**Benchtop syringe pump for a hire fleet**

**Who and why**
- An equipment hire firm lends syringe pumps to labs and small workshops for dosing glue, filling vials and moving liquids.
- Users change often. Pumps get knocked, run with blocked needles and fitted with every size of syringe.

**What it must do**
- Push and draw one syringe's plunger with 60 N, over 140 mm of travel, at up to 150 mm/min.
- Feed in steps of 0.001 mm or finer.
- Run for 8 hours at a time.
- Stay put when the power goes off.
- Survive a blocked needle undamaged.

**Syringes**
- 1 to 150 ml, with barrels 6.6 to 50 mm across and barrel flanges up to 2 mm thick.
- Plunger buttons up to 1.5 mm thick on 1 to 10 ml syringes, and up to 3 mm on larger ones.
- Syringes are changed without tools.

**What it must fit**
- The firm's transit case has a compartment of 320 x 100 x 160 mm for the pump, and a separate one for the cable.
- The fleet's separate 12 V controller has two motor bridges, whose current limit is set for each type of pump, up to 1.5 A. It has no sensor inputs. Its motor socket takes a four-way JST XH plug.

**Limits**
- Mass up to 1.8 kg.
- Dry indoor benches at 15 to 30 °C, wiped with mild soapy water.
- The hire workshop changes worn parts with hand tools in 30 minutes.

**Volume and cost**
- 300 a year.
- Factory cost under €120 without the controller, and no money for moulds or dies.

**Maker**
- A small equipment builder that machines, cuts, bends, prints and assembles. Local firms cast, mould, weld and plate for it, and dealers supply stock sections and standard motion parts.

## Design

**Sixty newtons, well above the screw**

The largest syringe sets the travel. With a 40 mm bore, 150 ml takes 150,000 / 1,257 = 119 mm, so 140 mm covers it. The hard load case is a blocked needle: the plunger stops, and the drive pushes with all it has.

The best line for a feed screw would be the syringe's own axis, as nothing would then tilt. But a screw behind the plunger needs 140 mm of its own beside the plunger's 140 mm, and the case allows only 320 mm in all. So the screw runs below the syringe, and an upright pusher on two rods reaches up to the plunger.

The price is a tilting moment. The screw lies 47 mm above the bench. A 6.6 mm barrel has its axis 29 mm above the screw, a 50 mm barrel 51 mm. At 60 N the largest gives 60 x 51.4 = 3.1 N m, which the guides must carry.

**Turning slowly, and stopping without harm**

A geared DC motor would need an encoder, and the controller has no sensor inputs. A stepper needs none, as the controller counts the steps that it sends, and it uses both bridges. I drive the screw directly through a helical coupling, which saves a belt and its tensioner.

A common 8 mm screw with 8 mm lead gives 8/3200 = 0.0025 mm in sixteenth steps, which is too coarse, and its lead angle of about 20 degrees lets the plunger push it back. Tr8 x 1 gives 0.0003 mm. Its lead angle is 2.4 degrees, well under the friction angle of about 6 that even the lower torque below implies, so it locks itself. At 150 rpm it feeds 150 mm/min.

I take 0.55 to 0.75 N mm of torque per newton for the greased thread, and 10 N mm for the seals. At worst 60 N needs 60 x 0.75 + 10 = 55 N mm. A NEMA 17 motor of 0.4 N m at 1.5 A is far too strong at full current, so I have the controller limited to 0.48 A peak. That leaves about 80 N mm running and 0.4/√2 x 0.48/1.5 = 90 N mm at stall. A blocked plunger then sees (90 - 10)/0.75 = 107 N to (90 - 10)/0.55 = 145 N. A slipping clutch would do the same job with more parts. The low current also keeps the motor cool: windings of at most 3 ohms give off 0.48² x 3 = 0.7 W, and the whole motor about 1 W.

A flange bearing (KFL08) takes the thrust. Two set screws in its collar stand in a groove of the lead screw, so the groove's flanks carry the force and not friction. The screw's front end runs clear in an 8.5 mm hole, and leans on it only when knocked.

**A frame without tooling**

A cast or moulded body needs tools that the budget excludes. Milled aluminium plates would be tougher, but each needs more machine time and a finish. I choose 10 mm cast acrylic: a laser cuts the outlines, seats and windows, and a short milling job adds the precise holes. A 10 mm steel base plate would weigh 193 x 80 x 10 mm³ x 7.85 g/cm³ = 1.21 kg and break the mass limit. A 20 x 80 aluminium T-slot profile is light, and its outer cores take M6 threads.

Two plates are bolted to the base's ends, and two more hang outside them on standoffs. The 8 mm rods run through all four. They guide the carriage, line up the plates and tie the outer ones together.

Cast sheet varies by 0.5 mm either way. I therefore mill the standoffs' seats 9 mm from each plate's opposite face, and the frame's length no longer depends on the sheet. If a barrel's flange bears only at the saddle plate's top edge, and the base's screws 76 mm below hold the plate alone, the stress across their holes is 60 x 76 / (67 x 10²/6) = 4.1 MPa. A stall on the thinnest sheet makes it 145 x 76 / (67 x 9.5²/6) = 10.9 MPa, which the test with a blocked needle has to cover.

The base's length follows from the carriage. From the bushes' rear ends to the retainer's front it measures 47.5 mm. Add 140 mm of travel, 2 mm for a barrel's flange behind the saddle plate, and 2 mm clear at the rear and 1.5 mm at the front, and the base is 193 mm. With motor, plates and screw heads the pump comes to 310.9 mm.

**The guides I can afford**

LMF8UU ball bushes are 24 mm long. I take their static moment rating as about 0.9 N m each. Two of them would carry only 2 x 900 / 51.4 = 35 N on the largest barrel. At 60 N they would be at 1.7 times that rating.

So I take the long LMF8LUU, of 45 mm. I take its static moment rating as about 4.3 N m, and two carry 2 x 4300 / 51.4 = 167 N. A stall puts 145 x 51.4 / 2 = 3.7 N m on each, and the make that is bought must be rated for that.

The long bushes reach 21 mm further back. With a 60 mm motor the pump would be 330.9 mm long and miss the case, so the motor is a 40 mm one. It needs half as much current again for the same torque, which the low limit allows.

**Holding any syringe**

Both front plates have the same seat: an arc of 25 mm radius that runs into a shallow V. The arc takes the 50 mm barrel and the V centres the small ones. A bar on two M4 studs clamps the barrel, with knurled nuts for fingers. Sprung jaws would be quicker, but they need more parts and grip large and small barrels unevenly.

For dispensing, the barrel's flange lies behind the saddle plate. For drawing, it goes in a 3 mm slot between that plate and the clamp. With the thickest sheet the slot still leaves 2 mm.

A second bar holds the plunger's button against the pusher. Its rebates are 1.5 and 3 mm deep for the two kinds of button, and it slides 44 mm up and down. Its feet stand solidly on the pusher, so its nuts don't bend it. I estimate 12 MPa and 0.25 mm of bow at 60 N, and about 30 MPa at stall, to be tested.

This bar can't go low enough to bring its deep rebate under a thick button that is over about 2 mm wider than its barrel. For those an aluminium bar takes its place, with a 3 mm rebate down to its lower edge. The rebate leaves it 4.5 mm thick. Even if its ends were free to tilt, a stall would give 145 x 52 / 4 / (12 x 4.5² / 6) = 47 MPa, which aluminium bears easily. It has its own screws and knurled nuts, and they hold it on the motor plate while it isn't in use.

**Putting it together, and taking it apart**

The bearing plate goes on the base with its standoffs, then the rods go in. The carriage is built on the bench with bushes, nut, retainer, lead screw and flange bearing, and slides on from the front. The saddle plate follows.

Only then do I bolt down the flange bearing. It has no spigot, so the carriage is wound back and the nut centres it. The motor and its plate, which carries the aluminium bar, come next, and the coupling is locked last, with its helix relaxed. The anchors, end plate and clamp finish the job. No cable moves; the motor's lead runs straight to its plug.

To change bushes or nut, the workshop takes off the two front plates and winds the carriage off the screw's front end. The motor stays in place.

**Check against the brief**

- Case: met as drawn, at 310.9 x 90 mm and at most 141.5 mm high, with the largest barrel clamped, in 320 x 100 x 160 mm. That leaves 9.1 mm of length for the keeper.
- Mass: met, 1.52 kg of the 1.8 kg allowed, without the motor's lead.
- Speed: met, at 150 mm/min.
- Travel: met, at 140 mm, with 1.5 mm clear when a 2 mm barrel flange lies behind the saddle plate. On a base 2 mm shorter the retainer would meet that flange 0.5 mm too early.
- Step: 0.0003 mm is commanded, if the controller drives in sixteenth steps. Whether friction lets each step through is to be tested.
- 60 N both ways: met by the drive and the guides. On the largest barrel 60 N put 60 x 51.4 / 2 = 1.5 N m on each bush, of about 4.3. Holding the barrel while drawing is still missed, as said under barrels.
- Blocked needle: met for the bushes, with 3.7 N m on each at stall, of about 4.3. The acrylic is to be tested.
- Knocks: not shown. Acrylic is brittle, so a loaded pump has to be knocked on trial before release, and plates that crack must be made of aluminium, within the 0.28 kg that the mass limit leaves.
- Power off: met, the screw locks itself.
- Barrel flanges: met for dispensing. For drawing, wide ones are missed, as the slot runs between the blocks that anchor the studs. On a 50 mm barrel, a round flange over about 56 mm hits them.
- Barrels: met for dispensing. Missed for drawing: the barrel then starts ahead of the saddle plate and rests only in the end plate, while the clamp presses behind that seat and can tip it. A forked keeper, fitted by hand and made in several widths for thin and thick plungers, must hold the flange behind the saddle plate instead, so that the barrel lies in both seats and wide flanges clear the blocks. Its thickness lengthens the base again.
- Buttons: met. Thick ones that are over about 2 mm wider than their barrel need the aluminium bar. A button thinner than its rebate has up to about 1.5 mm of slack, which priming takes up in one direction only. A job that both pushes and draws loses it at each reversal, so it needs a shim behind the button.
- Changing without tools: met, but slow. From the smallest barrel to the largest, each clamp nut needs about 62 turns, as the bar has to come off and be turned over.
- Controller and plug: met for the plug, with four ways, and for the current, with 0.48 of 1.5 A. Sixteenth steps stay open: the firm has yet to say whether its controller drives in them, and full steps would feed 1/200 = 0.005 mm.
- Eight-hour runs and the 30-minute repair: to be tested. The bush screws' threads are cut in acrylic and bear only snug tightening.
- Soapy water and room temperature: to be tested. Alcohol and solvents can craze stressed acrylic, so a label on the pump must warn against them.
- Cost: not costed. Parts and work have to be priced for 300 a year, against the €120. Laser-cut sheet, stock profile, catalogue motion parts and the current limit in place of a clutch serve it.

One more weak spot: when a job both pushes and draws, only the clamp's friction holds the barrel against the push. Tight nuts would tip the barrel there, so whether it holds against 60 N is to be tested. Once the keeper is in, the flange pushes on the saddle plate and the clamp needn't hold it.

**Not drawn yet**

The model that follows doesn't have these changes:
- Needed before release: the keeper. Its fastening, widths and thickness have to be worked out, and the thickness settles the pump's length.
- Also needed before release: the label that warns against alcohol and solvents, and the shims for thin buttons.

design.py (build123d, millimetres) builds the pieces and their assembly, and ends with product, the parts list, where each made piece names the folder of its shop programs. Its other words: bodies: what moves as one, the first standing still; joints: a tree, each at 0 in the pose drawn; after: joints that move first; holds_by: the pair that keeps a setting, or hand, or load; couples: gears, screws, belts and cables; cables: drawn only; order: each copy with the way it comes from, and how far; show: about six seconds of the product at work; comes_out: pulls right out; yearly: how many are made in a year; spec: the ratings, loads, sizes and flows of such a product; lead: screwed in along its way; drives: what moves each axis; tools: tool points with their payload. Part 1 of 2:

FILE: design.py
"""Benchtop syringe pump: a stepper and a 1 mm lead screw move a pusher 140 mm with 60 N."""

from functools import cache
from math import cos, radians, sin, sqrt, tan

from build123d import *


# Ratings. The controller's driver is a chopper whose sense resistors fix the peak phase current; that is the pump's overload limit.
THRUST = 60
TOP_RPM = 150
MOTOR_HOLDING, MOTOR_AMPS = 0.4, 1.5  # N m with both phases at that current
DRIVER_AMPS = 0.48
STALL_TORQUE = round(MOTOR_HOLDING / sqrt(2) * DRIVER_AMPS / MOTOR_AMPS, 2)
RUNNING_TORQUE = 0.08  # at top speed

# Frame. x runs along the screw from the rear end of the base.
SHEET = 10
SHEET_BAND = 0.5  # the cast acrylic is bought graded to plus or minus this
SEAT = 9  # standoffs stand on seats milled this far from each plate's other face, so the frame's length doesn't hang on the sheet
MOTOR_SCREW_SEAT = 8  # likewise: the screws go 4 into the motor
SEAT_D = 6.5
WIDTH = 80
BASE_LENGTH = 193
REAR_GAP = 20
FRONT_GAP = 14
REAR_TOP = 89
FRONT_TOP = 86
TOP_RADIUS = 5
FOOT_RADIUS = 2
AXIS_Z = 47
ROD_Y = 29
ROD_Z = 45
STANDOFF_RISE = 12.5
STANDOFF_FLATS = 5
SPARE_Y, SPARE_Z = 11, 77.5
MOTOR_OPENING = 28
REGISTER_D, REGISTER_LENGTH = 22.05, 3  # behind the opening, bored for the NEMA 17 pilot
COUPLING_OPENING = 22
END_OPENING = 16
STEADY_HOLE = 8.5  # the lead screw's free end runs clear in it, and leans on it only when knocked
ROD_HOLE = 8.05
LEAD_IN = 0.8  # 0.3 is left on the thinnest sheet
CLEAR = {3: 3.4, 4: 4.5, 6: 6.6}
PITCH = {3: 0.5, 4: 0.7, 6: 1}

# Base: 20 x 80 T-slot profile for 6 mm slot nuts.
MODULE = 20
CELLS = 4
SLOT_MOUTH = 6.2
SLOT_WIDTH = 11
SLOT_LIP = 1.8
SLOT_DEPTH = 6.1
WEB = 1.6
CORE_D = 5
PROFILE_CORNER = 1.5
PROFILE_FILLET = 0.4
BASE_THREAD_DEPTH = 13
BASE_SCREW_Y = MODULE * (CELLS - 1) / 2

# Barrel holder.
BARREL_MAX = 50
SEAT_Z = 72.5  # bottom of the seat's V
SEAT_SLOPE = 15
SHOULDER_RADIUS = 2
FLANGE_SLOT = 3  # between saddle plate and clamp: for drawing in, the barrel's flange goes here and bears on the saddle plate
STUD_Y = 27.5
STUD_LENGTH = 73  # through the anchor and a lock nut under it
STUD_TOP = 137
ANCHOR_Z = 68
ANCHOR_WIDTH = 16
FRONT_TAB = 10.6
REAR_TAB = 9  # narrower, so that an anchor goes in one way round only
TAB_PLAY = 0.3
TAB_LEAD = 0.8
CLAMP_LENGTH, CLAMP_HEIGHT, CLAMP_RADIUS = 68, 10, 4
BELLY_DEPTH, BELLY_WIDTH, BELLY_ROOT, BELLY_RADIUS = 8, 16, 36, 3  # it hangs between the anchors
CLAMP_LIFT = 45.5  # on the largest barrel
THUMB_D, THUMB_RIM, THUMB_COLLAR, THUMB_HEIGHT, THUMB_CHAMFER = 12, 3, 8, 8, 0.4
KNURL_TEETH, KNURL_DEPTH = 24, 0.2

# Carriage.
STROKE = 140
PUSHER_X = 172
PUSHER_TOP = 121
LOBE_RADIUS = 16
LOBE_BLEND = 3
BUSH_SEAT, NUT_SEAT = 15.05, 10.25  # bored and reamed in one set-up, for the LMF8LUU's body and the nut's boss
SEAT_LEAD_IN = 0.3
NUT_POCKET, NUT_WALL, NUT_SCREW_HOLE = 22.5, 4.5, 3.2  # the nut's flange pushes on this wall from behind
RETAINER_Y = 33
RETAINER_Z = 87
RETAINER_LOW, RETAINER_HIGH = 68, 112
RETAINER_HEIGHT, RETAINER_RADIUS = 12, 3
RETAINER_V, RETAINER_V_WIDTH = 3.5, 20
RETAINER_SHEET, RETAINER_FOOT = 8, 7.5  # a foot at each end stands on the pusher
THIN_BUTTON, THIN_WIDTH = 1.5, 52  # rebate between the feet, for the buttons of 1 to 10 ml plungers
THICK_BUTTON, THICK_WIDTH, THICK_EDGE, THICK_RADIUS = 3, 48, 4, 3.5  # deeper along the hump, for those of 20 to 150 ml
HEAD_SINK_D, HEAD_SINK = 8.5, 3.1  # the screws' heads lie flush, so the whole stroke is free with a plunger in
RETAINER_SCREW = 25
RETAINER_GAP = 1  # with its nuts backed off the bar stands this far off, and slips over the button
STOW_Z = 79  # the deep retainer is kept at this height on the motor plate, above the motor

# Guide rods: 8 g6 for ball bushes.
ROD_D = 8
ROD_SHORT = 0.1  # at each end, so that the washers always bear on the plates; the rod stops them from drawing the plates further
ROD_CHAMFER = 0.5
ROD_THREAD_DEPTH = 11
ROD_DRILL_DEPTH = 13
WASHER_D, WASHER_T = 10, 0.8

# Rolled lead screw Tr8 x 1 and its flange nut.
LEAD = 1
SCREW_D = 8
FLANK_ANGLE = 15
THREAD_MAJOR, THREAD_MINOR, THREAD_ROOT = 7.96, 6.7, 0.33
NUT_MAJOR, NUT_MINOR, NUT_ROOT, NUT_MOUTH = 8.3, 7, 0.33, 8.6  # leaves 0.09 of backlash and 0.15 of side play
SCREW_LENGTH = 217
THREAD_START = 30  # inside collar and coupling the thread is drawn plain
GROOVE_D, GROOVE_WIDTH = 6.6, 3.1  # the collar's two set screws stand in this groove, and its flanks pass the thrust to them
SCREW_CHAMFER = 0.5
FLAT_DEPTH, FLAT_LENGTH = 0.5, 10
NUT_BOSS, NUT_LENGTH, NUT_FLANGE, NUT_FLANGE_T, NUT_CIRCLE, NUT_CHAMFER = 10.2, 15, 22, 3.5, 16, 0.3

# Ball bush LMF8LUU; its bore is drawn with the play of the balls on a g6 shaft.
BUSH_BORE, BUSH_D, BUSH_LENGTH, BUSH_FLANGE, BUSH_FLANGE_T, BUSH_CIRCLE, BUSH_SINK = 8.02, 15, 45, 32, 5, 24, 3.1

# Flange bearing KFL08.
KFL_LENGTH, KFL_WIDTH, KFL_HOLES, KFL_FOOT, KFL_BOSS, KFL_HEIGHT = 48, 27, 36.5, 4.5, 8.5, 12
KFL_INSERT, KFL_COLLAR = 22, 12
KFL_GRUB_X = (KFL_BOSS + KFL_HEIGHT) / 2
KFL_GRUB_ANGLES = (-120, 120)

# Helical coupling, bores 5 and 8.
COUPLING_D, COUPLING_LENGTH, COUPLING_HUB = 19, 25, 7.5
COUPLING_X = -33.5  # a key reaches the lead screw's pair of set screws between the plates
COUPLING_GRUB = 4
COUPLING_PITCH, COUPLING_CUT, COUPLING_TURNS = 1.8, 0.5, 5
SPINDLE_ANGLE = 30  # where the flats point, from upright toward -y

# Stepper, NEMA 17.
MOTOR_SIDE, MOTOR_LENGTH, MOTOR_CAP, MOTOR_HOLES = 42.3, 40, 9, 31
CAP_CORNER, STACK_CORNER = 4, 6.5
MOTOR_PILOT, MOTOR_PILOT_HEIGHT = 22, 2
SHAFT_D, SHAFT_LENGTH = 5, 20
OUTLET_WIDTH, OUTLET_LENGTH, OUTLET_HEIGHT = 16, 16, 7
ROTOR_D, ROTOR_TEETH, AIR_GAP, MAGNET_D, MAGNET_T = 24, 50, 0.15, 21, 3
POLES, POLE_WIDTH, YOKE_D, SHOE_D, COIL_DEPTH = 8, 3.6, 37, 27.5, 3.8
MOTOR_BEARING_D, MOTOR_BEARING_T, CAP_FLOOR = 16, 5, 2.5
TIE_LENGTH, TIE_SINK = 32, 2.6

# Nuts ISO 4032 M4, and the lengths of the set screws.
NUT_FLATS, NUT_HEIGHT = 7, 3.2
GRUB_M3, GRUB_M4 = 3, 5

# Cable, and its JST XH plug.
CABLE_D, WIRE_D = 6, 1.6
PLUG_WIDTH, PLUG_LENGTH, PLUG_HEIGHT, PLUG_PITCH = 12.3, 7.8, 4.1, 2.5
PLUG_AT, PLUG_ANGLE, PLUG_TILT = (62, -70), 62, 20
PLUG_LIP = 0.5
BAND_D, FILLER_D = 2, 4.6

# Places that follow from the sizes.
MOTOR_X = -2 * SHEET - REAR_GAP
END_PLATE_X = BASE_LENGTH + SHEET + FRONT_GAP
FRONT_X = END_PLATE_X + SHEET
ANCHOR_X = END_PLATE_X - FRONT_GAP / 2
STUD_X = BASE_LENGTH + SHEET + FLANGE_SLOT + SHEET / 2
CLAMP_Z = ANCHOR_Z + SHEET
CLAMP_TOP = CLAMP_Z + CLAMP_HEIGHT
WINDOW_HEIGHT = SHEET + SHEET_BAND + TAB_PLAY
REAR_STANDOFF, FRONT_STANDOFF = (gap + 2 * (SHEET - SEAT) for gap in (REAR_GAP, FRONT_GAP))
FACE_X = PUSHER_X + SHEET
NUT_X = FACE_X - NUT_WALL - NUT_FLANGE_T
HEAD_X = FACE_X + RETAINER_FOOT - HEAD_SINK
THUMB_X = PUSHER_X - WASHER_T
ROD_LENGTH = FRONT_X - MOTOR_X - 2 * ROD_SHORT
SCREW_X = KFL_GRUB_X + GROOVE_WIDTH / 2 - THREAD_START
NUT_PHASE = (SCREW_X + THREAD_START - NUT_X + LEAD / 2 - LEAD * SPINDLE_ANGLE / 360) % LEAD  # where the screw's crest lies in the nut
STACK_LENGTH = MOTOR_LENGTH - 2 * MOTOR_CAP
BARREL_Z = SEAT_Z + BARREL_MAX / 2 / cos(radians(SEAT_SLOPE))  # axis of the largest barrel


def pair(y, z):
    return [(-y, z), (y, z)]


def square(side, y=0, z=0):
    return [(y + a * side / 2, z + b * side / 2) for a in (-1, 1) for b in (-1, 1)]


# Hole patterns as (y, z). A plate is drawn with these as its x and y.
RODS = pair(ROD_Y, ROD_Z)
UPPER_STANDOFFS = pair(ROD_Y, ROD_Z + STANDOFF_RISE)
STANDOFFS = UPPER_STANDOFFS + pair(ROD_Y, ROD_Z - STANDOFF_RISE)
SPARES = pair(SPARE_Y, SPARE_Z)
BASE_SCREWS = pair(BASE_SCREW_Y, MODULE / 2)
MOTOR_SCREWS = square(MOTOR_HOLES, 0, AXIS_Z)
KFL_SCREWS = [(0, AXIS_Z + KFL_HOLES / 2), (0, AXIS_Z - KFL_HOLES / 2)]
BUSH_SCREWS = [p for y, z in RODS for p in square(BUSH_CIRCLE / sqrt(2), y, z)]
NUT_SCREWS = square(NUT_CIRCLE / sqrt(2), 0, AXIS_Z)
RETAINER_SCREWS = pair(RETAINER_Y, RETAINER_Z)
STOW_SCREWS = pair(RETAINER_Y, STOW_Z)

UP = (Align.CENTER, Align.CENTER, Align.MIN)
DOWN = (Align.CENTER, Align.CENTER, Align.MAX)
TOP, UNDER = Plane.XY.offset(SHEET), Rot(Y=180)  # where holes start: on a plate's top face, or from below


# ---------------------------------------------------------------- laser outlines

def plate_outline(bottom, top):
    with BuildSketch() as outline:
        with Locations((0, (bottom + top) / 2)):
            Rectangle(WIDTH, top - bottom)
        fillet(outline.vertices().group_by(Axis.Y)[-1], TOP_RADIUS)
        fillet(outline.vertices().group_by(Axis.Y)[0], FOOT_RADIUS)
    return outline.sketch


def rear_blank(bottom, opening):
    with BuildSketch() as blank:
        add(plate_outline(bottom, REAR_TOP))
        with Locations((0, AXIS_Z)):
            Circle(opening / 2, mode=Mode.SUBTRACT)
    return blank.sketch


def front_blank(bottom, tab, opening=0):
    """The seat's arc takes the largest barrel; its V centres the smallest and lifts it to the clamp."""
    radius, slope = BARREL_MAX / 2, radians(SEAT_SLOPE)
    touch_y, touch_z = radius * sin(slope), BARREL_Z - radius * cos(slope)
    with BuildSketch() as blank:
        add(plate_outline(bottom, FRONT_TOP))
        with BuildLine():
            Polyline((-touch_y, touch_z), (0, SEAT_Z), (touch_y, touch_z))
            ThreePointArc((touch_y, touch_z), (0, BARREL_Z + radius), (-touch_y, touch_z))
        make_face(mode=Mode.SUBTRACT)
        fillet(blank.vertices().group_by(Axis.Y)[-1].sort_by(Axis.X)[1:3], SHOULDER_RADIUS)
        with Locations(*pair(STUD_Y, ANCHOR_Z + WINDOW_HEIGHT / 2)):
            Rectangle(tab + 2 * TAB_PLAY, WINDOW_HEIGHT, mode=Mode.SUBTRACT)
        if opening:
            with Locations((0, AXIS_Z)):
                Circle(opening / 2, mode=Mode.SUBTRACT)
    return blank.sketch


def pusher_blank(bush_hole):
    with BuildSketch() as blank:
        with Locations((0, (ROD_Z + PUSHER_TOP) / 2)):
            Rectangle(WIDTH, PUSHER_TOP - ROD_Z)
        fillet(blank.vertices().group_by(Axis.Y)[-1], TOP_RADIUS)
        with Locations((0, ROD_Z)):
            SlotCenterToCenter(2 * ROD_Y, 2 * LOBE_RADIUS)
        fillet(blank.vertices().filter_by_position(Axis.Y, ROD_Z + 1, ROD_Z + LOBE_RADIUS), LOBE_BLEND)
        with Locations(*RODS):
            Circle(bush_hole / 2, mode=Mode.SUBTRACT)
    return blank.sketch


def retainer_blank():
    """Its V lies over the rod of a small plunger; from 20 ml it goes under the rod, with its hump between the ribs."""
    half, v = RETAINER_HEIGHT / 2, RETAINER_V_WIDTH / 2
    with BuildSketch() as blank:
        RectangleRounded(WIDTH, RETAINER_HEIGHT, RETAINER_RADIUS)
        Polygon((-v, half), (v, half), (0, half + RETAINER_V), align=None)
        Polygon((-v, -half), (v, -half), (0, RETAINER_V - half), align=None, mode=Mode.SUBTRACT)
        fillet(blank.vertices().filter_by_position(Axis.X, -v - 1, v + 1), RETAINER_RADIUS)
    return blank.sketch


def clamp_blank(length):
    """The belly bears on the barrel; for barrels over 40 mm the clamp is turned over."""
    side = [(BELLY_WIDTH / 2, -BELLY_DEPTH), (BELLY_ROOT / 2, 0), (length / 2, 0), (length / 2, CLAMP_HEIGHT)]
    with BuildSketch() as blank:
        Polygon(*side, *[(-x, y) for x, y in reversed(side)], align=None)
        fillet(blank.vertices().filter_by_position(Axis.X, -BELLY_ROOT / 2, BELLY_ROOT / 2), BELLY_RADIUS)
    return blank.sketch


def anchor_blank():
    """Its shoulders go between the front plates at their thickest."""
    reach = FRONT_GAP / 2 + SHEET - TAB_PLAY
    with BuildSketch() as blank:
        Rectangle(reach, FRONT_TAB, align=(Align.MIN, Align.CENTER))
        Rectangle(reach, REAR_TAB, align=(Align.MAX, Align.CENTER))
        ends = blank.vertices().group_by(Axis.X)
        chamfer(ends[0] + ends[-1], TAB_LEAD)
        Rectangle(FRONT_GAP - 2 * SHEET_BAND - TAB_PLAY, ANCHOR_WIDTH)
    return blank.sketch


# ---------------------------------------------------------------- acrylic pieces (z = 0 is the face that all depths are cut from)

def make_motor_plate():
    """The motor stands on its underside."""
    with BuildPart() as plate:
        extrude(rear_blank(MODULE, REGISTER_D), SHEET)
        with Locations(*STOW_SCREWS):
            Hole(CLEAR[4] / 2)
        with Locations(*SPARES):
            Hole(CLEAR[3] / 2)
        with Locations(TOP):
            with Locations((0, AXIS_Z)):
                Hole(MOTOR_OPENING / 2, SHEET - REGISTER_LENGTH)
            with Locations(*MOTOR_SCREWS):
                CounterBoreHole(CLEAR[3] / 2, SEAT_D / 2, SHEET - MOTOR_SCREW_SEAT)
            with Locations(*STANDOFFS):
                CounterBoreHole(CLEAR[3] / 2, SEAT_D / 2, SHEET - SEAT)
            with Locations(*RODS):
                CounterSinkHole(ROD_HOLE / 2, ROD_HOLE / 2 + LEAD_IN, counter_sink_angle=90)
    return plate.part


def make_bearing_plate():
    """The base and the flange bearing stand on its underside."""
    with BuildPart() as plate:
        extrude(rear_blank(0, COUPLING_OPENING), SHEET)
        with Locations(*SPARES):
            Hole(CLEAR[3] / 2)
        with Locations(*KFL_SCREWS):
            Hole(CLEAR[4] / 2)
        with Locations(*BASE_SCREWS):
            Hole(CLEAR[6] / 2)
        with Locations(TOP):
            with Locations(*STANDOFFS):
                CounterBoreHole(CLEAR[3] / 2, SEAT_D / 2, SHEET - SEAT)
            with Locations(*RODS):
                CounterSinkHole(ROD_HOLE / 2, ROD_HOLE / 2 + LEAD_IN, counter_sink_angle=90)
    return plate.part


def make_saddle_plate():
    """The base stands on its underside, and rods and lead screw enter there."""
    with BuildPart() as plate:
        extrude(front_blank(0, REAR_TAB), SHEET)
        with Locations(*STANDOFFS):
            Hole(CLEAR[3] / 2)
        with Locations(*BASE_SCREWS):
            Hole(CLEAR[6] / 2)
        with Locations(TOP), Locations(*UPPER_STANDOFFS):
            Hole(SEAT_D / 2, SHEET - SEAT)
        with Locations(UNDER):
            with Locations(*RODS):
                CounterSinkHole(ROD_HOLE / 2, ROD_HOLE / 2 + LEAD_IN, counter_sink_angle=90)
            with Locations((0, AXIS_Z)):
                CounterSinkHole(STEADY_HOLE / 2, STEADY_HOLE / 2 + LEAD_IN, counter_sink_angle=90)
    return plate.part


def make_end_plate():
    """The rods' washers lie on its underside."""
    with BuildPart() as plate:
        extrude(front_blank(MODULE, FRONT_TAB, END_OPENING), SHEET)
        with Locations(*STANDOFFS):
            Hole(CLEAR[3] / 2)
        with Locations(TOP):
            with Locations(*UPPER_STANDOFFS):
                Hole(SEAT_D / 2, SHEET - SEAT)
            with Locations(*RODS):
                CounterSinkHole(ROD_HOLE / 2, ROD_HOLE / 2 + LEAD_IN, counter_sink_angle=90)
    return plate.part


def make_pusher():
    """Its underside faces the syringe."""
    with BuildPart() as plate:
        extrude(pusher_blank(BUSH_SEAT), SHEET)
        with BuildSketch():
            with Locations(*pair(RETAINER_Y, (RETAINER_LOW + RETAINER_HIGH) / 2)):
                SlotOverall(RETAINER_HIGH - RETAINER_LOW + CLEAR[4], CLEAR[4], rotation=90)
        extrude(amount=SHEET, mode=Mode.SUBTRACT)
        with Locations(*BUSH_SCREWS):
            Hole(3 / 2)  # M3
        with Locations(*NUT_SCREWS):
            Hole(NUT_SCREW_HOLE / 2)
        with Locations((0, AXIS_Z, SHEET)):
            Hole(NUT_POCKET / 2, SHEET - NUT_WALL)
        with Locations((0, AXIS_Z, NUT_WALL)):
            CounterSinkHole(NUT_SEAT / 2, NUT_SEAT / 2 + SEAT_LEAD_IN, counter_sink_angle=90)
        with Locations(UNDER), Locations(*RODS):
            CounterSinkHole(BUSH_SEAT / 2, BUSH_SEAT / 2 + SEAT_LEAD_IN, counter_sink_angle=90)
    return plate.part


def make_plunger_retainer():
    """The thumb nuts clamp its feet to the pusher, so they don't bend it, and it spans with both ends held:
    60 N give 12 MPa and 0.25 mm, a stall 32 MPa."""
    with BuildPart() as bar:
        extrude(retainer_blank(), RETAINER_FOOT)
        with BuildSketch(Plane.XY.offset(RETAINER_FOOT)):
            Rectangle(THIN_WIDTH, 2 * RETAINER_HEIGHT)
        extrude(amount=-THIN_BUTTON, mode=Mode.SUBTRACT)
        with BuildSketch(Plane.XY.offset(RETAINER_FOOT)):
            with Locations((0, THICK_EDGE)):
                RectangleRounded(THICK_WIDTH, RETAINER_HEIGHT, THICK_RADIUS, align=(Align.CENTER, Align.MIN))
        extrude(amount=-THICK_BUTTON, mode=Mode.SUBTRACT)
        with Locations(UNDER), Locations(*pair(RETAINER_Y, 0)):
            CounterBoreHole(4 / 2, HEAD_SINK_D / 2, HEAD_SINK)  # M4: it keeps the screws from turning with their nuts, and their heads take the pull
    return bar.part


def make_deep_retainer():
    """Of aluminium, for thick buttons that reach below the plunger retainer's deep rebate: here it runs down to the lower edge."""
    with BuildPart() as bar:
        extrude(retainer_blank(), RETAINER_FOOT)
        with BuildSketch(Plane.XY.offset(RETAINER_FOOT)):
            Rectangle(THIN_WIDTH, 2 * RETAINER_HEIGHT)
        extrude(amount=-THICK_BUTTON, mode=Mode.SUBTRACT)
        with Locations(UNDER), Locations(*pair(RETAINER_Y, 0)):
            CounterBoreHole(4 / 2, HEAD_SINK_D / 2, HEAD_SINK)  # M4
    return bar.part


def make_barrel_clamp():
    """It stands on edge: 0.2 N m on each nut give 14 MPa."""
    top = Plane((0, CLAMP_HEIGHT, SHEET / 2), x_dir=(1, 0, 0), z_dir=(0, 1, 0))
    with BuildPart() as bar:
        extrude(clamp_blank(CLAMP_LENGTH), SHEET)
        ends = bar.edges().filter_by(Axis.Y).group_by(Axis.X)
        fillet(ends[0] + ends[-1], CLAMP_RADIUS)
        with Locations(top), Locations(*pair(STUD_Y, 0)):
            Hole(CLEAR[4] / 2)
    return bar.part


def make_stud_anchor():
    with BuildPart() as block:
        extrude(anchor_blank(), SHEET)
        with Locations((STUD_X - ANCHOR_X, 0)):
            Hole(4 / 2)  # M4
    return block.part


# ---------------------------------------------------------------- metal pieces

@cache
def base_section():
    half, hub = MODULE / 2, MODULE / 2 - SLOT_DEPTH
    lip, side, web = half - SLOT_LIP, SLOT_WIDTH / 2, WEB / sqrt(2)
    slot = [(SLOT_MOUTH / 2, half), (SLOT_MOUTH / 2, lip), (side, lip), (side, side + web), (hub - web, hub)]
    neck = half - side - SLOT_LIP
    void = [(half - hub, hub - web), (neck, half - neck - web), (neck, lip)]
    void += [(-y, z) for y, z in reversed(void)]
    with BuildSketch() as section:
        Rectangle(CELLS * MODULE, MODULE)
        cells = GridLocations(MODULE, 0, CELLS, 1).local_locations
        mouths = [c * Rot(Z=a) for c in cells for a in (0, 180)] + [cells[0] * Rot(Z=90), cells[-1] * Rot(Z=-90)]
        with Locations(*mouths):
            Polygon(*[(-y, z) for y, z in slot], *reversed(slot), align=None, mode=Mode.SUBTRACT)
        with GridLocations(MODULE, 0, CELLS - 1, 1):
            Polygon(*void, *[(-y, -z) for y, z in void], align=None, mode=Mode.SUBTRACT)
        outer = [v for v in section.vertices() if abs(v.X) > CELLS * half - 0.1 and abs(v.Y) > half - 0.1]
        inner = [v for v in section.vertices() if v not in outer]
        fillet(inner, PROFILE_FILLET)
        fillet([v for v in section.vertices() if abs(v.X) > CELLS * half - 0.1 and abs(v.Y) > half - 0.1], PROFILE_CORNER)
        with Locations(*cells):
            Circle(CORE_D / 2, mode=Mode.SUBTRACT)
    return section.sketch


def make_base():
    with BuildPart() as base:
        extrude(Plane.YZ * base_section(), BASE_LENGTH, dir=(1, 0, 0))
        for end in (Plane.ZY, Plane.YZ.offset(BASE_LENGTH)):
            with Locations(*[Plane(end.origin + Vector(0, y, 0), z_dir=end.z_dir) for y in (-BASE_SCREW_Y, BASE_SCREW_Y)]):
                Hole(6 / 2, BASE_THREAD_DEPTH)  # M6
    return base.part


def make_guide_rod():
    core = (4 - PITCH[4]) / 2
    with BuildPart() as rod:
        with BuildSketch(Plane.XZ):  # M4 in each end
            Polygon((2, 0), (ROD_D / 2 - ROD_CHAMFER, 0), (ROD_D / 2, ROD_CHAMFER), (ROD_D / 2, ROD_LENGTH / 2), (0, ROD_LENGTH / 2),
                    (0, ROD_DRILL_DEPTH + core * tan(radians(31))), (core, ROD_DRILL_DEPTH), (core, ROD_THREAD_DEPTH), (2, ROD_THREAD_DEPTH), align=None)
        revolve(axis=Axis.Z)
        mirror(about=Plane.XY.offset(ROD_LENGTH / 2))
    return rod.part


# ---------------------------------------------------------------- bought: lead screw, drive nut and thumb nuts

def helical_cut(section, radius, lead):
    """One right-handed turn of a groove whose section is given as (r, z)."""
    with BuildPart() as turn:
        with BuildSketch(Plane.XZ):
            Polygon(*section, align=None)
        sweep(path=Helix(lead, lead, radius), is_frenet=True)
    return turn.part


def thread_groove(root, width, mouth):
    """One turn of a trapezoidal groove, from the radius of its root to that of its mouth."""
    half = width / 2 + abs(mouth - root) * tan(radians(FLANK_ANGLE))
    return helical_cut([(root, -width / 2), (mouth, -half), (mouth, half), (root, width / 2)], root, LEAD)


def make_lead_screw():
    """The thread runs out at the front end, so the nut winds off there."""
    major, minor, c = THREAD_MAJOR / 2, THREAD_MINOR / 2, SCREW_CHAMFER
    turns = (SCREW_LENGTH - THREAD_START) // LEAD
    groove = thread_groove(minor, THREAD_ROOT, major + 0.05)
    with BuildPart() as turn:
        Cylinder(major, LEAD, align=UP)
        with Locations(*[(0, 0, k * LEAD) for k in (-1, 0, 1)]):
            add(groove, mode=Mode.SUBTRACT)
    with BuildPart() as head:
        with BuildSketch(Plane.XZ):
            Polygon((0, 0), (major - c, 0), (major, c), (major, THREAD_START - GROOVE_WIDTH), (GROOVE_D / 2, THREAD_START - GROOVE_WIDTH),
                    (GROOVE_D / 2, THREAD_START), (0, THREAD_START), align=None)
        revolve(axis=Axis.Z)
        with Locations((0, major - FLAT_DEPTH, 0)):
            Box(SCREW_D, SCREW_D, FLAT_LENGTH, align=(Align.CENTER, Align.MIN, Align.MIN), mode=Mode.SUBTRACT)
        with Locations((0, 0, THREAD_START)):
            add(turn.part)
    with BuildPart() as tail:
        with Locations((0, 0, SCREW_LENGTH - LEAD)):
            add(turn.part)
            Cone(GROOVE_D / 2 + LEAD, GROOVE_D / 2, LEAD, align=UP, mode=Mode.INTERSECT)
    # The turns between the two ends are copies, sewn flank to flank.
    flanks = turn.faces().filter_by(GeomType.PLANE, reverse=True)
    middle = [Pos(Z=THREAD_START + k * LEAD) * face for k in range(1, turns - 1) for face in flanks]
    head_skin = head.faces() - head.faces().filter_by(Plane.XY).group_by(Axis.Z)[-1]
    tail_skin = tail.faces() - tail.faces().filter_by(Plane.XY).group_by(Axis.Z)[0]
    with BuildPart() as screw:
        add(Solid(Shell([*head_skin, *middle, *tail_skin])), clean=False)
    return screw.part


def make_drive_nut():
    groove = thread_groove(NUT_MAJOR / 2, NUT_ROOT, NUT_MINOR / 2 - 0.05)
    with BuildPart() as nut:
        Cylinder(NUT_FLANGE / 2, NUT_FLANGE_T, align=UP)
        Cylinder(NUT_BOSS / 2, NUT_LENGTH, align=UP)
        chamfer([nut.edges().sort_by(Axis.Z)[-1], *nut.edges().filter_by(GeomType.CIRCLE).group_by(SortBy.RADIUS)[-1]], NUT_CHAMFER)
        with PolarLocations(NUT_CIRCLE / 2, 4, 45):
            Hole(3 / 2)  # M3
        with Locations((0, 0, NUT_LENGTH), UNDER):
            CounterSinkHole(NUT_MINOR / 2, NUT_MOUTH / 2, counter_sink_angle=90)
        with Locations(*[(0, 0, NUT_PHASE + k * LEAD) for k in range(-2, NUT_LENGTH + 1)]):
            add(groove, mode=Mode.SUBTRACT)
    return nut.part


def make_thumb_nut():
    with BuildPart() as nut:
        Cylinder(THUMB_COLLAR / 2, THUMB_HEIGHT, align=UP)
        with Locations((0, 0, THUMB_HEIGHT)):
            Cylinder(THUMB_D / 2, THUMB_RIM, align=DOWN)
        chamfer([nut.edges().sort_by(Axis.Z)[0], *nut.edges().filter_by(GeomType.CIRCLE).group_by(SortBy.RADIUS)[-1]], THUMB_CHAMFER)
        Hole(4 / 2)  # M4
        with BuildSketch(Plane.XY.offset(THUMB_HEIGHT)):  # straight knurl
            with PolarLocations(THUMB_D / 2, KNURL_TEETH):
                RegularPolygon(KNURL_DEPTH, 4)
        extrude(amount=-THUMB_RIM, mode=Mode.SUBTRACT)
    return nut.part


# ---------------------------------------------------------------- bought: stepper (front face at z = 0, shaft toward +z)

def motor_outline(corner):
    with BuildSketch() as outline:
        Rectangle(MOTOR_SIDE, MOTOR_SIDE)
        chamfer(outline.vertices(), corner)
        fillet(outline.vertices(), 1.5)
    return outline.sketch


def motor_cap():
    """An end cap, open toward -z, with room for the coil ends round its bearing seat."""
    with BuildPart() as cap:
        extrude(motor_outline(CAP_CORNER), -MOTOR_CAP)
        with BuildSketch(Plane.XY.offset(-CAP_FLOOR)):
            Circle(YOKE_D / 2)
        extrude(amount=-MOTOR_CAP, mode=Mode.SUBTRACT)
        with Locations((0, 0, -CAP_FLOOR)):
            Cylinder(MOTOR_BEARING_D / 2 + 2, MOTOR_BEARING_T + 0.5, align=DOWN)
            Cylinder(MOTOR_BEARING_D / 2, MOTOR_CAP, align=DOWN, mode=Mode.SUBTRACT)
    return cap.part


def make_motor_front_cap():
    with BuildPart() as cap:
        add(motor_cap())
        Cylinder(MOTOR_PILOT / 2, MOTOR_PILOT_HEIGHT, align=UP)
        chamfer(cap.edges().sort_by(Axis.Z)[-1], 0.4)
        Hole(4.5)
        with Locations(*square(MOTOR_HOLES)):
            Hole(3 / 2)  # M3
    return cap.part


def make_motor_rear_cap():
    with BuildPart() as cap:
        add(motor_cap())
        Hole(4.5)
        with Locations(*square(MOTOR_HOLES)):
            CounterBoreHole(3.2 / 2, 6 / 2, TIE_SINK)
        with Locations((0, -MOTOR_SIDE / 2, -MOTOR_CAP)):  # notch for the leads
            Box(8, 8, 5, align=UP, mode=Mode.SUBTRACT)
    return cap.part


def make_motor_stator():
    bore = ROTOR_D / 2 + AIR_GAP
    with BuildPart() as stator:
        with BuildSketch():
            add(motor_outline(STACK_CORNER))
            Circle(YOKE_D / 2, mode=Mode.SUBTRACT)
            Circle(SHOE_D / 2)
            with PolarLocations((bore + YOKE_D / 2) / 2, POLES, 180 / POLES):
                Rectangle(YOKE_D / 2 - bore - 2, 1.6, mode=Mode.SUBTRACT)
            with PolarLocations(bore, POLES, 180 / POLES):
                Rectangle(4, 1.6, mode=Mode.SUBTRACT)
            with PolarLocations((SHOE_D + YOKE_D) / 4, POLES):
                Rectangle((YOKE_D - SHOE_D) / 2 + 1, POLE_WIDTH)
            Circle(bore, mode=Mode.SUBTRACT)
            with Locations(*[Rot(Z=360 * (p / POLES + t / ROTOR_TEETH)) * Pos(bore, 0) for p in range(POLES) for t in range(-2, 3)]):
                Rectangle(1.2, 0.8, mode=Mode.SUBTRACT)
            with Locations(*square(MOTOR_HOLES)):
                Circle(3.2 / 2, mode=Mode.SUBTRACT)
        extrude(amount=STACK_LENGTH)
    return stator.part


def make_motor_coil():
    with BuildPart() as coil:
        with BuildSketch(Plane.YZ.offset(SHOE_D / 2 + 0.1)):
            SlotOverall(STACK_LENGTH + 9, 9, rotation=90)
            Rectangle(POLE_WIDTH, STACK_LENGTH, mode=Mode.SUBTRACT)
        extrude(amount=COIL_DEPTH)
    return coil.part


def make_motor_rotor():
    """Shaft and two toothed cores, half a tooth apart."""
    core = (STACK_LENGTH - MAGNET_T) / 2
    with BuildPart() as rotor:
        with Locations((0, 0, SHAFT_LENGTH)):
            Cylinder(SHAFT_D / 2, SHAFT_LENGTH + MOTOR_LENGTH - 1, align=DOWN)
        chamfer(rotor.edges().sort_by(Axis.Z)[-1], 0.4)
        with Locations((0, SHAFT_D / 2 - FLAT_DEPTH, SHAFT_LENGTH)):
            Box(SHAFT_D, SHAFT_D, 15, align=(Align.CENTER, Align.MIN, Align.MAX), mode=Mode.SUBTRACT)
        for k in (0, 1):
            with BuildSketch(Plane.XY.offset(-MOTOR_CAP - k * (core + MAGNET_T))):
                Circle(ROTOR_D / 2)
                with PolarLocations(ROTOR_D / 2, ROTOR_TEETH, k * 180 / ROTOR_TEETH):
                    Rectangle(1.4, 0.8, mode=Mode.SUBTRACT)
            extrude(amount=-core)
        with Locations((0, 0, -CAP_FLOOR - 0.5 - MOTOR_BEARING_T)):  # spacers to the bearings
            Cylinder(3.5, STACK_LENGTH + 2 * (MOTOR_CAP - CAP_FLOOR - 0.5 - MOTOR_BEARING_T), align=DOWN)
    return rotor.part


def ring(bore, outside, height):
    with BuildPart() as part:
        Cylinder(outside / 2, height, align=UP)
        Hole(bore / 2)
    return part.part


def make_motor_magnet():
    return ring(7, MAGNET_D, MAGNET_T)


def make_motor_bearing():
    return ring(SHAFT_D, MOTOR_BEARING_D, MOTOR_BEARING_T)


def make_motor_wave_washer():
    return ring(12, MOTOR_BEARING_D - 0.3, 0.5)  # flat at its fitted height


def make_motor_outlet():
    """The cover over the joints of coil leads and cable."""
    with BuildPart() as outlet:
        Box(OUTLET_LENGTH, OUTLET_WIDTH, OUTLET_HEIGHT, align=DOWN)
        fillet(outlet.edges().filter_by(Axis.Z), 1.5)
        Box(OUTLET_LENGTH - 4, OUTLET_WIDTH - 4, OUTLET_HEIGHT - 3, align=DOWN, mode=Mode.SUBTRACT)
        Hole(CABLE_D / 2 + 0.3)
    return outlet.part


# ---------------------------------------------------------------- bought: coupling and bearings

def radial(angle, radius, z):
    """On a part about z: pointing outward, at an angle from +y."""
    return Rot(Z=angle) * Pos(0, radius, z) * Rot(X=-90)


COUPLING_GRUBS = [(angle, z) for z in (COUPLING_GRUB, COUPLING_LENGTH - COUPLING_GRUB) for angle in (0, -90)]


def make_coupling():
    r, half = COUPLING_D / 2, COUPLING_CUT / 2
    slit = helical_cut([(3, -half), (r + 0.5, -half), (r + 0.5, half), (3, half)], r, COUPLING_PITCH)
    with BuildPart() as coupling:
        Cylinder(r, COUPLING_LENGTH, align=UP)
        with Locations((0, 0, COUPLING_LENGTH)):
            CounterBoreHole(SHAFT_D / 2, SCREW_D / 2, COUPLING_LENGTH - COUPLING_HUB)
        rims = coupling.edges().filter_by(GeomType.CIRCLE).group_by(Axis.Z)
        chamfer(rims[0] + rims[-1], 0.4)
        with Locations(*[radial(angle, r, z) for angle, z in COUPLING_GRUBS]):
            Cylinder(4 / 2, r - 1, align=DOWN, mode=Mode.SUBTRACT)  # M4
        start = (COUPLING_LENGTH - COUPLING_TURNS * COUPLING_PITCH) / 2
        with Locations(*[Pos(Z=start + k * COUPLING_PITCH) * Rot(Z=-45) for k in range(COUPLING_TURNS)]):
            add(slit, mode=Mode.SUBTRACT)
    return coupling.part


def make_flange_bearing_housing():
    r, ear = KFL_WIDTH / 2, (KFL_LENGTH - KFL_HOLES) / 2
    s = (r - ear) / (KFL_HOLES / 2)
    c = sqrt(1 - s * s)
    side = [(ear * c, -KFL_HOLES / 2 - ear * s), (r * c, -r * s), (r * c, r * s), (ear * c, KFL_HOLES / 2 + ear * s)]
    with BuildPart() as housing:
        with BuildSketch():
            Polygon(*side, *[(-x, -y) for x, y in side], align=None)
            Circle(r)
            with GridLocations(0, KFL_HOLES, 1, 2):
                Circle(ear)
        extrude(amount=KFL_FOOT)
        fillet(housing.edges().group_by(Axis.Z)[-1], 0.6)
        Cone(r - 0.7, r - 1, KFL_BOSS, align=UP)
        fillet(housing.edges().sort_by(Axis.Z)[-1], 0.6)
        Hole(KFL_INSERT / 2)
        with GridLocations(0, KFL_HOLES, 1, 2):
            Hole(5 / 2)
    return housing.part


def make_flange_bearing_outer_ring():
    """The outer ring with its two black seals."""
    with BuildPart() as insert:
        with Locations((0, 0, 1)):
            Cylinder(KFL_INSERT / 2, KFL_BOSS - 1.3, align=UP)
        with Locations((0, 0, KFL_BOSS - 0.3)):
            CounterBoreHole(KFL_COLLAR / 2 + 0.05, KFL_INSERT / 2 - 1, 0.5)
    return insert.part


def make_flange_bearing_inner_ring():
    with BuildPart() as inner:
        with Locations((0, 0, 1)):
            Cylinder(KFL_COLLAR / 2, KFL_HEIGHT - 1, align=UP)
        Hole(SCREW_D / 2)
        chamfer(inner.edges().filter_by(GeomType.CIRCLE).group_by(Axis.Z)[0], 0.3)
        with Locations(*[radial(angle, KFL_COLLAR / 2, KFL_GRUB_X) for angle in KFL_GRUB_ANGLES]):
            Cylinder(3 / 2, 3, align=DOWN, mode=Mode.SUBTRACT)  # M3
    return inner.part


def make_ball_bush():
    with BuildPart() as bush:
        Cylinder(BUSH_FLANGE / 2, BUSH_FLANGE_T, align=UP)
        Cylinder(BUSH_D / 2, BUSH_LENGTH - BUSH_FLANGE_T, align=DOWN)
        chamfer([bush.edges().sort_by(Axis.Z)[0], *bush.edges().filter_by(GeomType.CIRCLE).group_by(SortBy.RADIUS)[-1]], 0.4)
        with Locations((0, 0, BUSH_FLANGE_T), Pos(Z=BUSH_FLANGE_T - BUSH_LENGTH) * Rot(X=180)):  # the wipers lie in these recesses
            CounterBoreHole(BUSH_BORE / 2, BUSH_D / 2 - 1.5, 0.6)
        with Locations((0, 0, BUSH_FLANGE_T)), PolarLocations(BUSH_CIRCLE / 2, 4, 45):
            CounterBoreHole(3.5 / 2, 6 / 2, BUSH_SINK)
    return bush.part


# ---------------------------------------------------------------- bought: fasteners and plug

def shank(d, length):
    with BuildPart() as part:
        Cylinder(d / 2, length, align=DOWN)
        chamfer(part.edges().sort_by(Axis.Z)[0], 0.11 * d)
    return part.part


@cache
def pan_screw(d, length):
    """ISO 7045, cross recess."""
    head, height = {3: (5.6, 2.4), 4: (8, 3.1)}[d]
    with BuildPart() as screw:
        Cylinder(head / 2, height, align=UP)
        fillet(screw.edges().sort_by(Axis.Z)[-1], 0.55 * height)
        add(shank(d, length))
        with BuildSketch(Plane.XZ, Plane.YZ):
            Polygon((-0.3 * head, height), (-0.08 * head, 0.3 * height), (0.08 * head, 0.3 * height), (0.3 * head, height), align=None)
        extrude(amount=0.06 * head, both=True, mode=Mode.SUBTRACT)
    return screw.part


@cache
def cap_screw(d, length):
    """ISO 4762."""
    head, key = {3: (5.5, 2.5), 6: (10, 5)}[d]
    with BuildPart() as screw:
        Cylinder(head / 2, d, align=UP)
        chamfer(screw.edges().sort_by(Axis.Z)[-1], 0.09 * d)
        add(shank(d, length))
        with BuildSketch(Plane.XY.offset(d)):
            RegularPolygon(key / 2, 6, major_radius=False)
        extrude(amount=-0.55 * d, mode=Mode.SUBTRACT)
    return screw.part


@cache
def set_screw(d, length):
    """ISO 4026."""
    with BuildPart() as screw:
        add(shank(d, length))
        with BuildSketch():
            RegularPolygon(d / 4, 6, major_radius=False)
        extrude(amount=-0.39 * length, mode=Mode.SUBTRACT)
    return screw.part


@cache
def hexagon(flats, length, thread):
    """A nut or standoff, tapped through."""
    with BuildPart() as part:
        with BuildSketch():
            RegularPolygon(flats / 2, 6, major_radius=False)
        extrude(amount=length)
        with BuildSketch(Plane.XZ):
            r = flats / 2 - 0.1
            Polygon((thread / 2, 0), (r, 0), (r + 1, 0.6), (r + 1, length - 0.6), (r, length), (thread / 2, length), align=None)
        revolve(axis=Axis.Z, mode=Mode.INTERSECT)
    return part.part


def make_stud():
    with BuildPart() as stud:
        add(shank(4, STUD_LENGTH))
        chamfer(stud.edges().sort_by(Axis.Z)[-1], 0.5)
    return stud.part


PLUG_WAYS = [(k - 1.5) * PLUG_PITCH for k in range(4)]


def make_plug():
    """JST XHP-4: the wires enter at x = 0, the pins from -x."""
    with BuildPart() as plug:
        Box(PLUG_LENGTH, PLUG_WIDTH, PLUG_HEIGHT, align=(Align.MAX, Align.CENTER, Align.MIN))
        Box(0.8, PLUG_WIDTH + 2 * PLUG_LIP, PLUG_HEIGHT + 0.7, align=(Align.MAX, Align.CENTER, Align.MIN))  # grip lip
        with Locations(*[(0, y, PLUG_HEIGHT) for y in (-2 * PLUG_PITCH, 2 * PLUG_PITCH)]):  # keys
            Box(PLUG_LENGTH - 1, 0.8, 0.7, align=(Align.MAX, Align.CENTER, Align.MIN))
        with Locations(*[(0, y, PLUG_HEIGHT / 2) for y in PLUG_WAYS]):
            Box(8, 1.9, 2.4, mode=Mode.SUBTRACT)
            Box(2 * PLUG_LENGTH, 0.9, 0.9, mode=Mode.SUBTRACT)
        with Locations(*[(2 - PLUG_LENGTH, y, PLUG_HEIGHT) for y in PLUG_WAYS]):  # lance windows
            Box(1.4, 1, PLUG_HEIGHT / 2, align=DOWN, mode=Mode.SUBTRACT)
    return plug.part


# ---------------------------------------------------------------- places

def fore(x, y=0, z=0):
    """The piece's z points to the front, its x along y, its y up."""
    return Location(Plane((x, y, z), x_dir=(0, 1, 0), z_dir=(1, 0, 0)))


def aft(x, y=0, z=0):
    """The piece's z points to the motor, its y up."""
    return Location(Plane((x, y, z), x_dir=(0, -1, 0), z_dir=(-1, 0, 0)))


def spindle(x):
    return fore(x, 0, AXIS_Z) * Rot(Z=SPINDLE_ANGLE)


def coupling_grub(angle, z):
    """The set screw at 0 degrees bears on the shaft's flat, the other on its round."""
    shaft = SHAFT_D if z < COUPLING_HUB else THREAD_MAJOR
    return spindle(COUPLING_X) * radial(angle, shaft / 2 - (0 if angle else FLAT_DEPTH) + GRUB_M4, z)

MOTOR = fore(MOTOR_X, 0, AXIS_Z)
MOTOR_REAR = aft(MOTOR_X - MOTOR_LENGTH, 0, AXIS_Z)
OUTLET_X, OUTLET_Z = MOTOR_X - MOTOR_LENGTH + OUTLET_LENGTH / 2, AXIS_Z - MOTOR_SIDE / 2
PLUG = Pos(*PLUG_AT, (PLUG_WIDTH / 2 + PLUG_LIP) * sin(radians(PLUG_TILT))) * Rot(Z=PLUG_ANGLE) * Rot(X=-PLUG_TILT)

if __name__ == "__main__":
    guide_rod, thumb_nut, stud_anchor, ball_bush, stud = make_guide_rod(), make_thumb_nut(), make_stud_anchor(), make_ball_bush(), make_stud()
    motor_coil, motor_bearing, washer = make_motor_coil(), make_motor_bearing(), ring(4.3, WASHER_D, WASHER_T)
    assembly = Compound(children=[
        Pos(Z=MODULE / 2) * make_base(),  # Base-1
        fore(MOTOR_X) * make_motor_plate(),  # Motor plate-1
        aft(0) * make_bearing_plate(),  # Bearing plate-1
        fore(BASE_LENGTH) * make_saddle_plate(),  # Saddle plate-1
        aft(FRONT_X) * make_end_plate(),  # End plate-1
        *[aft(-SHEET, *p) * cap_screw(6, 20) for p in BASE_SCREWS],  # Base screw
        *[fore(BASE_LENGTH + SHEET, *p) * cap_screw(6, 20) for p in BASE_SCREWS],  # Base screw
        *[aft(-SEAT, *p) * hexagon(STANDOFF_FLATS, REAR_STANDOFF, 3) for p in STANDOFFS],  # Rear standoff
        *[fore(BASE_LENGTH + SEAT, *p) * hexagon(STANDOFF_FLATS, FRONT_STANDOFF, 3) for p in UPPER_STANDOFFS],  # Front standoff
        *[fore(0, *p) * pan_screw(3, 16) for p in STANDOFFS],  # Standoff screw
        *[aft(MOTOR_X, *p) * pan_screw(3, 16) for p in STANDOFFS],  # Standoff screw
        *[aft(BASE_LENGTH, *p) * pan_screw(3, 16) for p in UPPER_STANDOFFS],  # Standoff screw
        *[fore(FRONT_X, *p) * pan_screw(3, 16) for p in UPPER_STANDOFFS],  # Standoff screw
        *[fore(MOTOR_X + ROD_SHORT, *p) * guide_rod for p in RODS],  # Guide rod
        *[aft(MOTOR_X, *p) * washer for p in RODS],  # Rod washer
        *[fore(FRONT_X, *p) * washer for p in RODS],  # Rod washer
        *[aft(MOTOR_X - WASHER_T, *p) * pan_screw(4, 10) for p in RODS],  # Rod screw
        *[fore(FRONT_X + WASHER_T, *p) * pan_screw(4, 10) for p in RODS],  # Rod screw

        MOTOR * make_motor_front_cap(),  # Motor front cap-1
        MOTOR * Pos(Z=MOTOR_CAP - MOTOR_LENGTH) * make_motor_stator(),  # Motor stator-1
        MOTOR_REAR * make_motor_rear_cap(),  # Motor rear cap-1
        *[MOTOR * Pos(Z=-MOTOR_LENGTH / 2) * Rot(Z=k * 360 / POLES) * motor_coil for k in range(POLES)],  # Motor coil
        *[end * Pos(Z=-CAP_FLOOR - 0.5 - MOTOR_BEARING_T) * motor_bearing for end in (MOTOR, MOTOR_REAR)],  # Motor bearing
        MOTOR_REAR * Pos(Z=-CAP_FLOOR - 0.5) * make_motor_wave_washer(),  # Motor wave washer-1
        *[MOTOR_REAR * Pos(x, y, -TIE_SINK) * pan_screw(3, TIE_LENGTH) for x, y in square(MOTOR_HOLES)],  # Motor tie screw
        Pos(OUTLET_X, 0, OUTLET_Z) * make_motor_outlet(),  # Motor outlet-1
        spindle(MOTOR_X) * make_motor_rotor(),  # Motor rotor-1
        spindle(MOTOR_X - (MOTOR_LENGTH + MAGNET_T) / 2) * make_motor_magnet(),  # Motor magnet-1
        *[fore(MOTOR_X + MOTOR_SCREW_SEAT, *p) * pan_screw(3, 12) for p in MOTOR_SCREWS],  # Motor screw
        PLUG * make_plug(),  # Plug-1

        spindle(COUPLING_X) * make_coupling(),  # Coupling-1
        *[coupling_grub(*p) * set_screw(4, GRUB_M4) for p in COUPLING_GRUBS],  # Coupling set screw
        spindle(SCREW_X) * make_lead_screw(),  # Lead screw-1
        fore(0, 0, AXIS_Z) * make_flange_bearing_housing(),  # Flange bearing housing-1
        fore(0, 0, AXIS_Z) * make_flange_bearing_outer_ring(),  # Flange bearing outer ring-1
        spindle(0) * make_flange_bearing_inner_ring(),  # Flange bearing inner ring-1
        *[spindle(0) * radial(a, GROOVE_D / 2 + GRUB_M3, KFL_GRUB_X) * set_screw(3, GRUB_M3) for a in KFL_GRUB_ANGLES],  # Collar set screw
        *[fore(KFL_FOOT, *p) * pan_screw(4, 20) for p in KFL_SCREWS],  # Bearing screw
        *[aft(-SHEET, *p) * hexagon(NUT_FLATS, NUT_HEIGHT, 4) for p in KFL_SCREWS],  # Nut

        aft(FACE_X) * make_pusher(),  # Pusher-1
        *[fore(FACE_X, *p) * ball_bush for p in RODS],  # Ball bush
        *[fore(FACE_X + BUSH_FLANGE_T - BUSH_SINK, *p) * cap_screw(3, 20) for p in BUSH_SCREWS],  # Bush screw
        fore(NUT_X, 0, AXIS_Z) * make_drive_nut(),  # Drive nut-1
        *[fore(FACE_X, *p) * cap_screw(3, 8) for p in NUT_SCREWS],  # Drive nut screw
        aft(FACE_X + RETAINER_FOOT, 0, RETAINER_Z) * make_plunger_retainer(),  # Plunger retainer-1
        *[fore(HEAD_X, *p) * pan_screw(4, RETAINER_SCREW) for p in RETAINER_SCREWS],  # Retainer screw
        *[aft(PUSHER_X, *p) * washer for p in RETAINER_SCREWS],  # Slot washer
        *[aft(THUMB_X, *p) * thumb_nut for p in RETAINER_SCREWS],  # Thumb nut

        *[Pos(ANCHOR_X, y, z) * stud_anchor for y, z in pair(STUD_Y, ANCHOR_Z)],  # Stud anchor
        *[Pos(STUD_X, y, z) * stud for y, z in pair(STUD_Y, STUD_TOP)],  # Stud
        *[Pos(STUD_X, y, z) * hexagon(NUT_FLATS, NUT_HEIGHT, 4) for y, z in pair(STUD_Y, ANCHOR_Z - NUT_HEIGHT)],  # Nut
        fore(STUD_X - SHEET / 2, 0, CLAMP_Z) * make_barrel_clamp(),  # Barrel clamp-1
        *[Pos(STUD_X, y, z) * thumb_nut for y, z in pair(STUD_Y, CLAMP_TOP)],  # Thumb nut

        fore(MOTOR_X - RETAINER_FOOT, 0, STOW_Z) * make_deep_retainer(),  # Deep retainer-1
        *[aft(MOTOR_X - RETAINER_FOOT + HEAD_SINK, *p) * pan_screw(4, RETAINER_SCREW) for p in STOW_SCREWS],  # Retainer screw
        *[fore(MOTOR_X + SHEET, *p) * thumb_nut for p in STOW_SCREWS],  # Thumb nut
    ])


def copies(name, *numbers):
    return [f"{name}-{n}" for n in numbers]


def tapped(d, start, end, pitch=None, male=False):
    return {"male": male, "d": d, "pitch": pitch or PITCH[d], "from": list(start), "to": list(end)}


def grub_thread(d, angle, outer, inner, z):
    return tapped(d, radial(angle, outer, z).position, radial(angle, inner, z).position)


def acrylic(folder, **more):
    return {"folder": folder, "material": "acrylic", "finish": "clear", **more}


def stepper(material, finish, grams, **more):
    return {"bought": f"NEMA 17 hybrid stepper motor 42 x {MOTOR_LENGTH}, 1.8 deg, {MOTOR_AMPS} A, {MOTOR_HOLDING} N m", "material": material, "finish": finish, "grams": grams, **more}


def flange_bearing(material, finish, grams, **more):
    return {"bought": "flange ball bearing unit KFL08, 8 mm bore", "material": material, "finish": finish, "grams": grams, **more}


def standoff(length):
    return {"bought": f"hex standoff M3 x {length}, female-female", "material": "brass", "finish": "nickel", "threads": [tapped(3, (0, 0, 0), (0, 0, length))]}


def put(names, way, travel):
    return {"put": names, "from": list(way), "travel": travel}


def from_front(names, travel=30):
    return put(names, (1, 0, 0), travel)


def from_rear(names, travel=30):
    return put(names, (-1, 0, 0), travel)


def outward(angle):
    return (0, -sin(radians(SPINDLE_ANGLE + angle)), cos(radians(SPINDLE_ANGLE + angle)))


def run(points, first, last):
    """A cable's way on the frame: at each point it heads from the point before to the next."""
    ways = [first, *[Vector(b) - Vector(a) for a, b in zip(points, points[2:])], last]
    return [["frame", list(p), [round(v, 3) for v in Vector(w).normalized()]] for p, w in zip(points, ways)]


HANK = [
    (OUTLET_X, 0, OUTLET_Z - 3), (-70.5, -4.7, 12), (-63.2, -27, 8.4), (-52, -37, 9), (-24, -51, 18),
    (-1, -59, 25), (20, -61, 31), (28, -70, 32), (15, -81, 32), (-8, -81, 27), (-25, -70, 23),
    (-10, -61, 20), (20, -59, 23), (31, -68, 25), (19, -79, 26), (-4, -82, 21), (-35, -74, 16), (-52, -60, 17),
    (-38, -49, 14), (-8, -52, 12), (17, -59, 12), (31, -71, 16), (19, -80, 17), (-2, -78, 14), (-32, -70, 10), (-51, -57, 9),
    (-34, -47, 6), (-7, -52, 5), (20, -55, 8), (34, -68, 9), (20, -78, 10), (-12, -74, 6), (-33, -67, 3.2), (-42, -58, 3.2),
    (-30, -53, 3.2), (0, -58, 3.2), (26, -57, 3.2), (38, -66, 3.2), (26, -74, 3.2), (0, -71, 4), (-17, -70, 8), (-23, -64, 12),
    (-10, -61, 14), (11, -62, 17), (32, -59, 17), (57, -55, 15),
]
BAND = [(-3, -56, 28), (1, -68, 33), (4, -82, 34), (4, -86, 24), (2, -80, 8), (0, -70, 1.2), (-3, -54, 1.2), (-4, -48, 8), (-4, -50, 19)]
WIRES = {"green": (-1, -1), "black": (1, -1), "red": (-1, 1), "blue": (1, 1)}  # in the order of the plug's ways; each with its place in the sheath


def coil_lead(colour, way):
    """From the windings down through the rear cap's notch into the sheath."""
    points = [(OUTLET_X - 1, way / 2, AXIS_Z - SHOE_D / 2 - COIL_DEPTH), (OUTLET_X - 0.5, way / 2, HANK[0][2] - 1)]
    return {"d": 1.2, "finish": f"{colour} plastic", "through": run(points, (0, 0, -1), (0, 0, -1))}


def wire(colour, way):
    across, up = (0.9 * v for v in WIRES[colour])
    x, y, z = HANK[-1]
    entry = (PLUG * Pos(-3, way, PLUG_HEIGHT / 2)).position
    inward = Vector(-cos(radians(PLUG_ANGLE)), -sin(radians(PLUG_ANGLE)), 0)
    points = [(x - 1, y + across, z + up), (x + 8 + up, y + across, z - 2 + up), (x + 12 + up, y - 3 + across, z - 7), tuple(entry - inward * 8), tuple(entry)]
    return {"d": WIRE_D, "finish": f"{colour} plastic", "through": run(points, (1, 0.1, -0.1), inward)}


MOTOR_PARTS = ["Motor front cap-1", "Motor stator-1", "Motor rear cap-1", "Motor outlet-1", "Motor wave washer-1", "Motor rotor-1", "Motor magnet-1",
               *copies("Motor coil", *range(1, POLES + 1)), *copies("Motor bearing", 1, 2), *copies("Motor tie screw", 1, 2, 3, 4)]
WASHER = {"bought": f"washer 4.3 x {WASHER_D} x {WASHER_T}", "material": "steel", "finish": "zinc steel"}
STROKE_TURNS = STROKE / LEAD * 360
LOOSE = 180  # half a turn frees the retainer
GAP_TURNS = RETAINER_GAP / PITCH[4] * 360
CLAMP_TURNS = CLAMP_LIFT / PITCH[4] * 360

product = {
    "name": "Benchtop syringe pump",
    "yearly": 300,
    "pieces": {
        "Base": {"folder": "base", "material": "aluminium 6063-T6", "finish": "anodised aluminium"},
        "Motor plate": acrylic("motor_plate"),
        "Bearing plate": acrylic("bearing_plate"),
        "Saddle plate": acrylic("saddle_plate"),
        "End plate": acrylic("end_plate"),
        "Pusher": acrylic("pusher"),
        "Plunger retainer": acrylic("plunger_retainer", threads=[tapped(4, (y, 0, HEAD_SINK), (y, 0, RETAINER_FOOT)) for y in (-RETAINER_Y, RETAINER_Y)]),
        "Deep retainer": {"folder": "deep_retainer", "material": "aluminium 6063-T6", "finish": "aluminium",
                          "threads": [tapped(4, (y, 0, HEAD_SINK), (y, 0, RETAINER_FOOT)) for y in (-RETAINER_Y, RETAINER_Y)]},
        "Barrel clamp": acrylic("barrel_clamp"),
        "Stud anchor": acrylic("stud_anchor", threads=[tapped(4, (STUD_X - ANCHOR_X, 0, 0), (STUD_X - ANCHOR_X, 0, SHEET))]),
        "Guide rod": {"folder": "guide_rod", "material": "hardened shaft steel", "finish": "chrome"},

        "Lead screw": {"bought": f"rolled lead screw Tr8x1 x {SCREW_LENGTH}, with a flat and a groove at one end", "material": "stainless steel 304", "finish": "stainless steel"},
        "Drive nut": {"bought": f"flange nut Tr8x1, {NUT_FLANGE} x {NUT_LENGTH}, four M3 on {NUT_CIRCLE}", "material": "brass", "finish": "brass",
                      "threads": [tapped(3, (x, y, 0), (x, y, NUT_FLANGE_T)) for x, y in square(NUT_CIRCLE / sqrt(2))]},
        "Thumb nut": {"bought": "knurled thumb nut GB/T 806 M4", "material": "steel", "finish": "nickel", "threads": [tapped(4, (0, 0, 0), (0, 0, THUMB_HEIGHT))]},
        "Motor front cap": stepper("aluminium", "black paint", 22, threads=[tapped(3, (x, y, 0), (x, y, -MOTOR_CAP)) for x, y in square(MOTOR_HOLES)]),
        "Motor rear cap": stepper("aluminium", "black paint", 20),
        "Motor stator": stepper("steel", "black paint", 113),
        "Motor coil": stepper("copper", "copper", 4.4),
        "Motor rotor": stepper("steel", "steel", 67),
        "Motor magnet": stepper("steel", "nickel", 7),
        "Motor bearing": stepper("steel", "steel", 5),
        "Motor wave washer": stepper("steel", "blackened steel", 0.2),
        "Motor tie screw": stepper("steel", "zinc steel", 2, threads=[tapped(3, (0, 0, 0), (0, 0, -TIE_LENGTH), male=True)]),
        "Motor outlet": stepper("PA6", "black plastic", 1.5),
        "Plug": {"bought": "plug JST XHP-4 on the motor lead, 4 contacts, 3 A", "material": "PA6", "finish": "white plastic", "grams": 0.6},
        "Coupling": {"bought": "helical beam coupling 19 x 25, bores 5 and 8", "material": "aluminium", "finish": "aluminium", "grams": 14,
                     "threads": [grub_thread(4, a, COUPLING_D / 2, (SHAFT_D if z < COUPLING_HUB else SCREW_D) / 2, z) for a, z in COUPLING_GRUBS]},
        "Flange bearing housing": flange_bearing("zinc", "#8c8a88 metal", 20),
        "Flange bearing outer ring": flange_bearing("steel", "black rubber", 9),
        "Flange bearing inner ring": flange_bearing("steel", "steel", 5, threads=[grub_thread(3, a, KFL_COLLAR / 2, SCREW_D / 2, KFL_GRUB_X) for a in KFL_GRUB_ANGLES]),
        # The long bushes take the plunger's tilting moment: a stall on the largest barrel puts 3.7 N m on each, of a static rating of about 4.3.
        "Ball bush": {"bought": "flanged linear ball bearing LMF8LUU", "material": "steel", "finish": "nickel", "grams": 51},
        "Rear standoff": standoff(REAR_STANDOFF),
        "Front standoff": standoff(FRONT_STANDOFF),
        "Rod washer": WASHER,
        "Slot washer": WASHER,
        "Base screw": {"bought": "ISO4762 M6x20", "finish": "blackened steel"},
        "Standoff screw": {"bought": "ISO7045 M3x16", "finish": "nickel"},
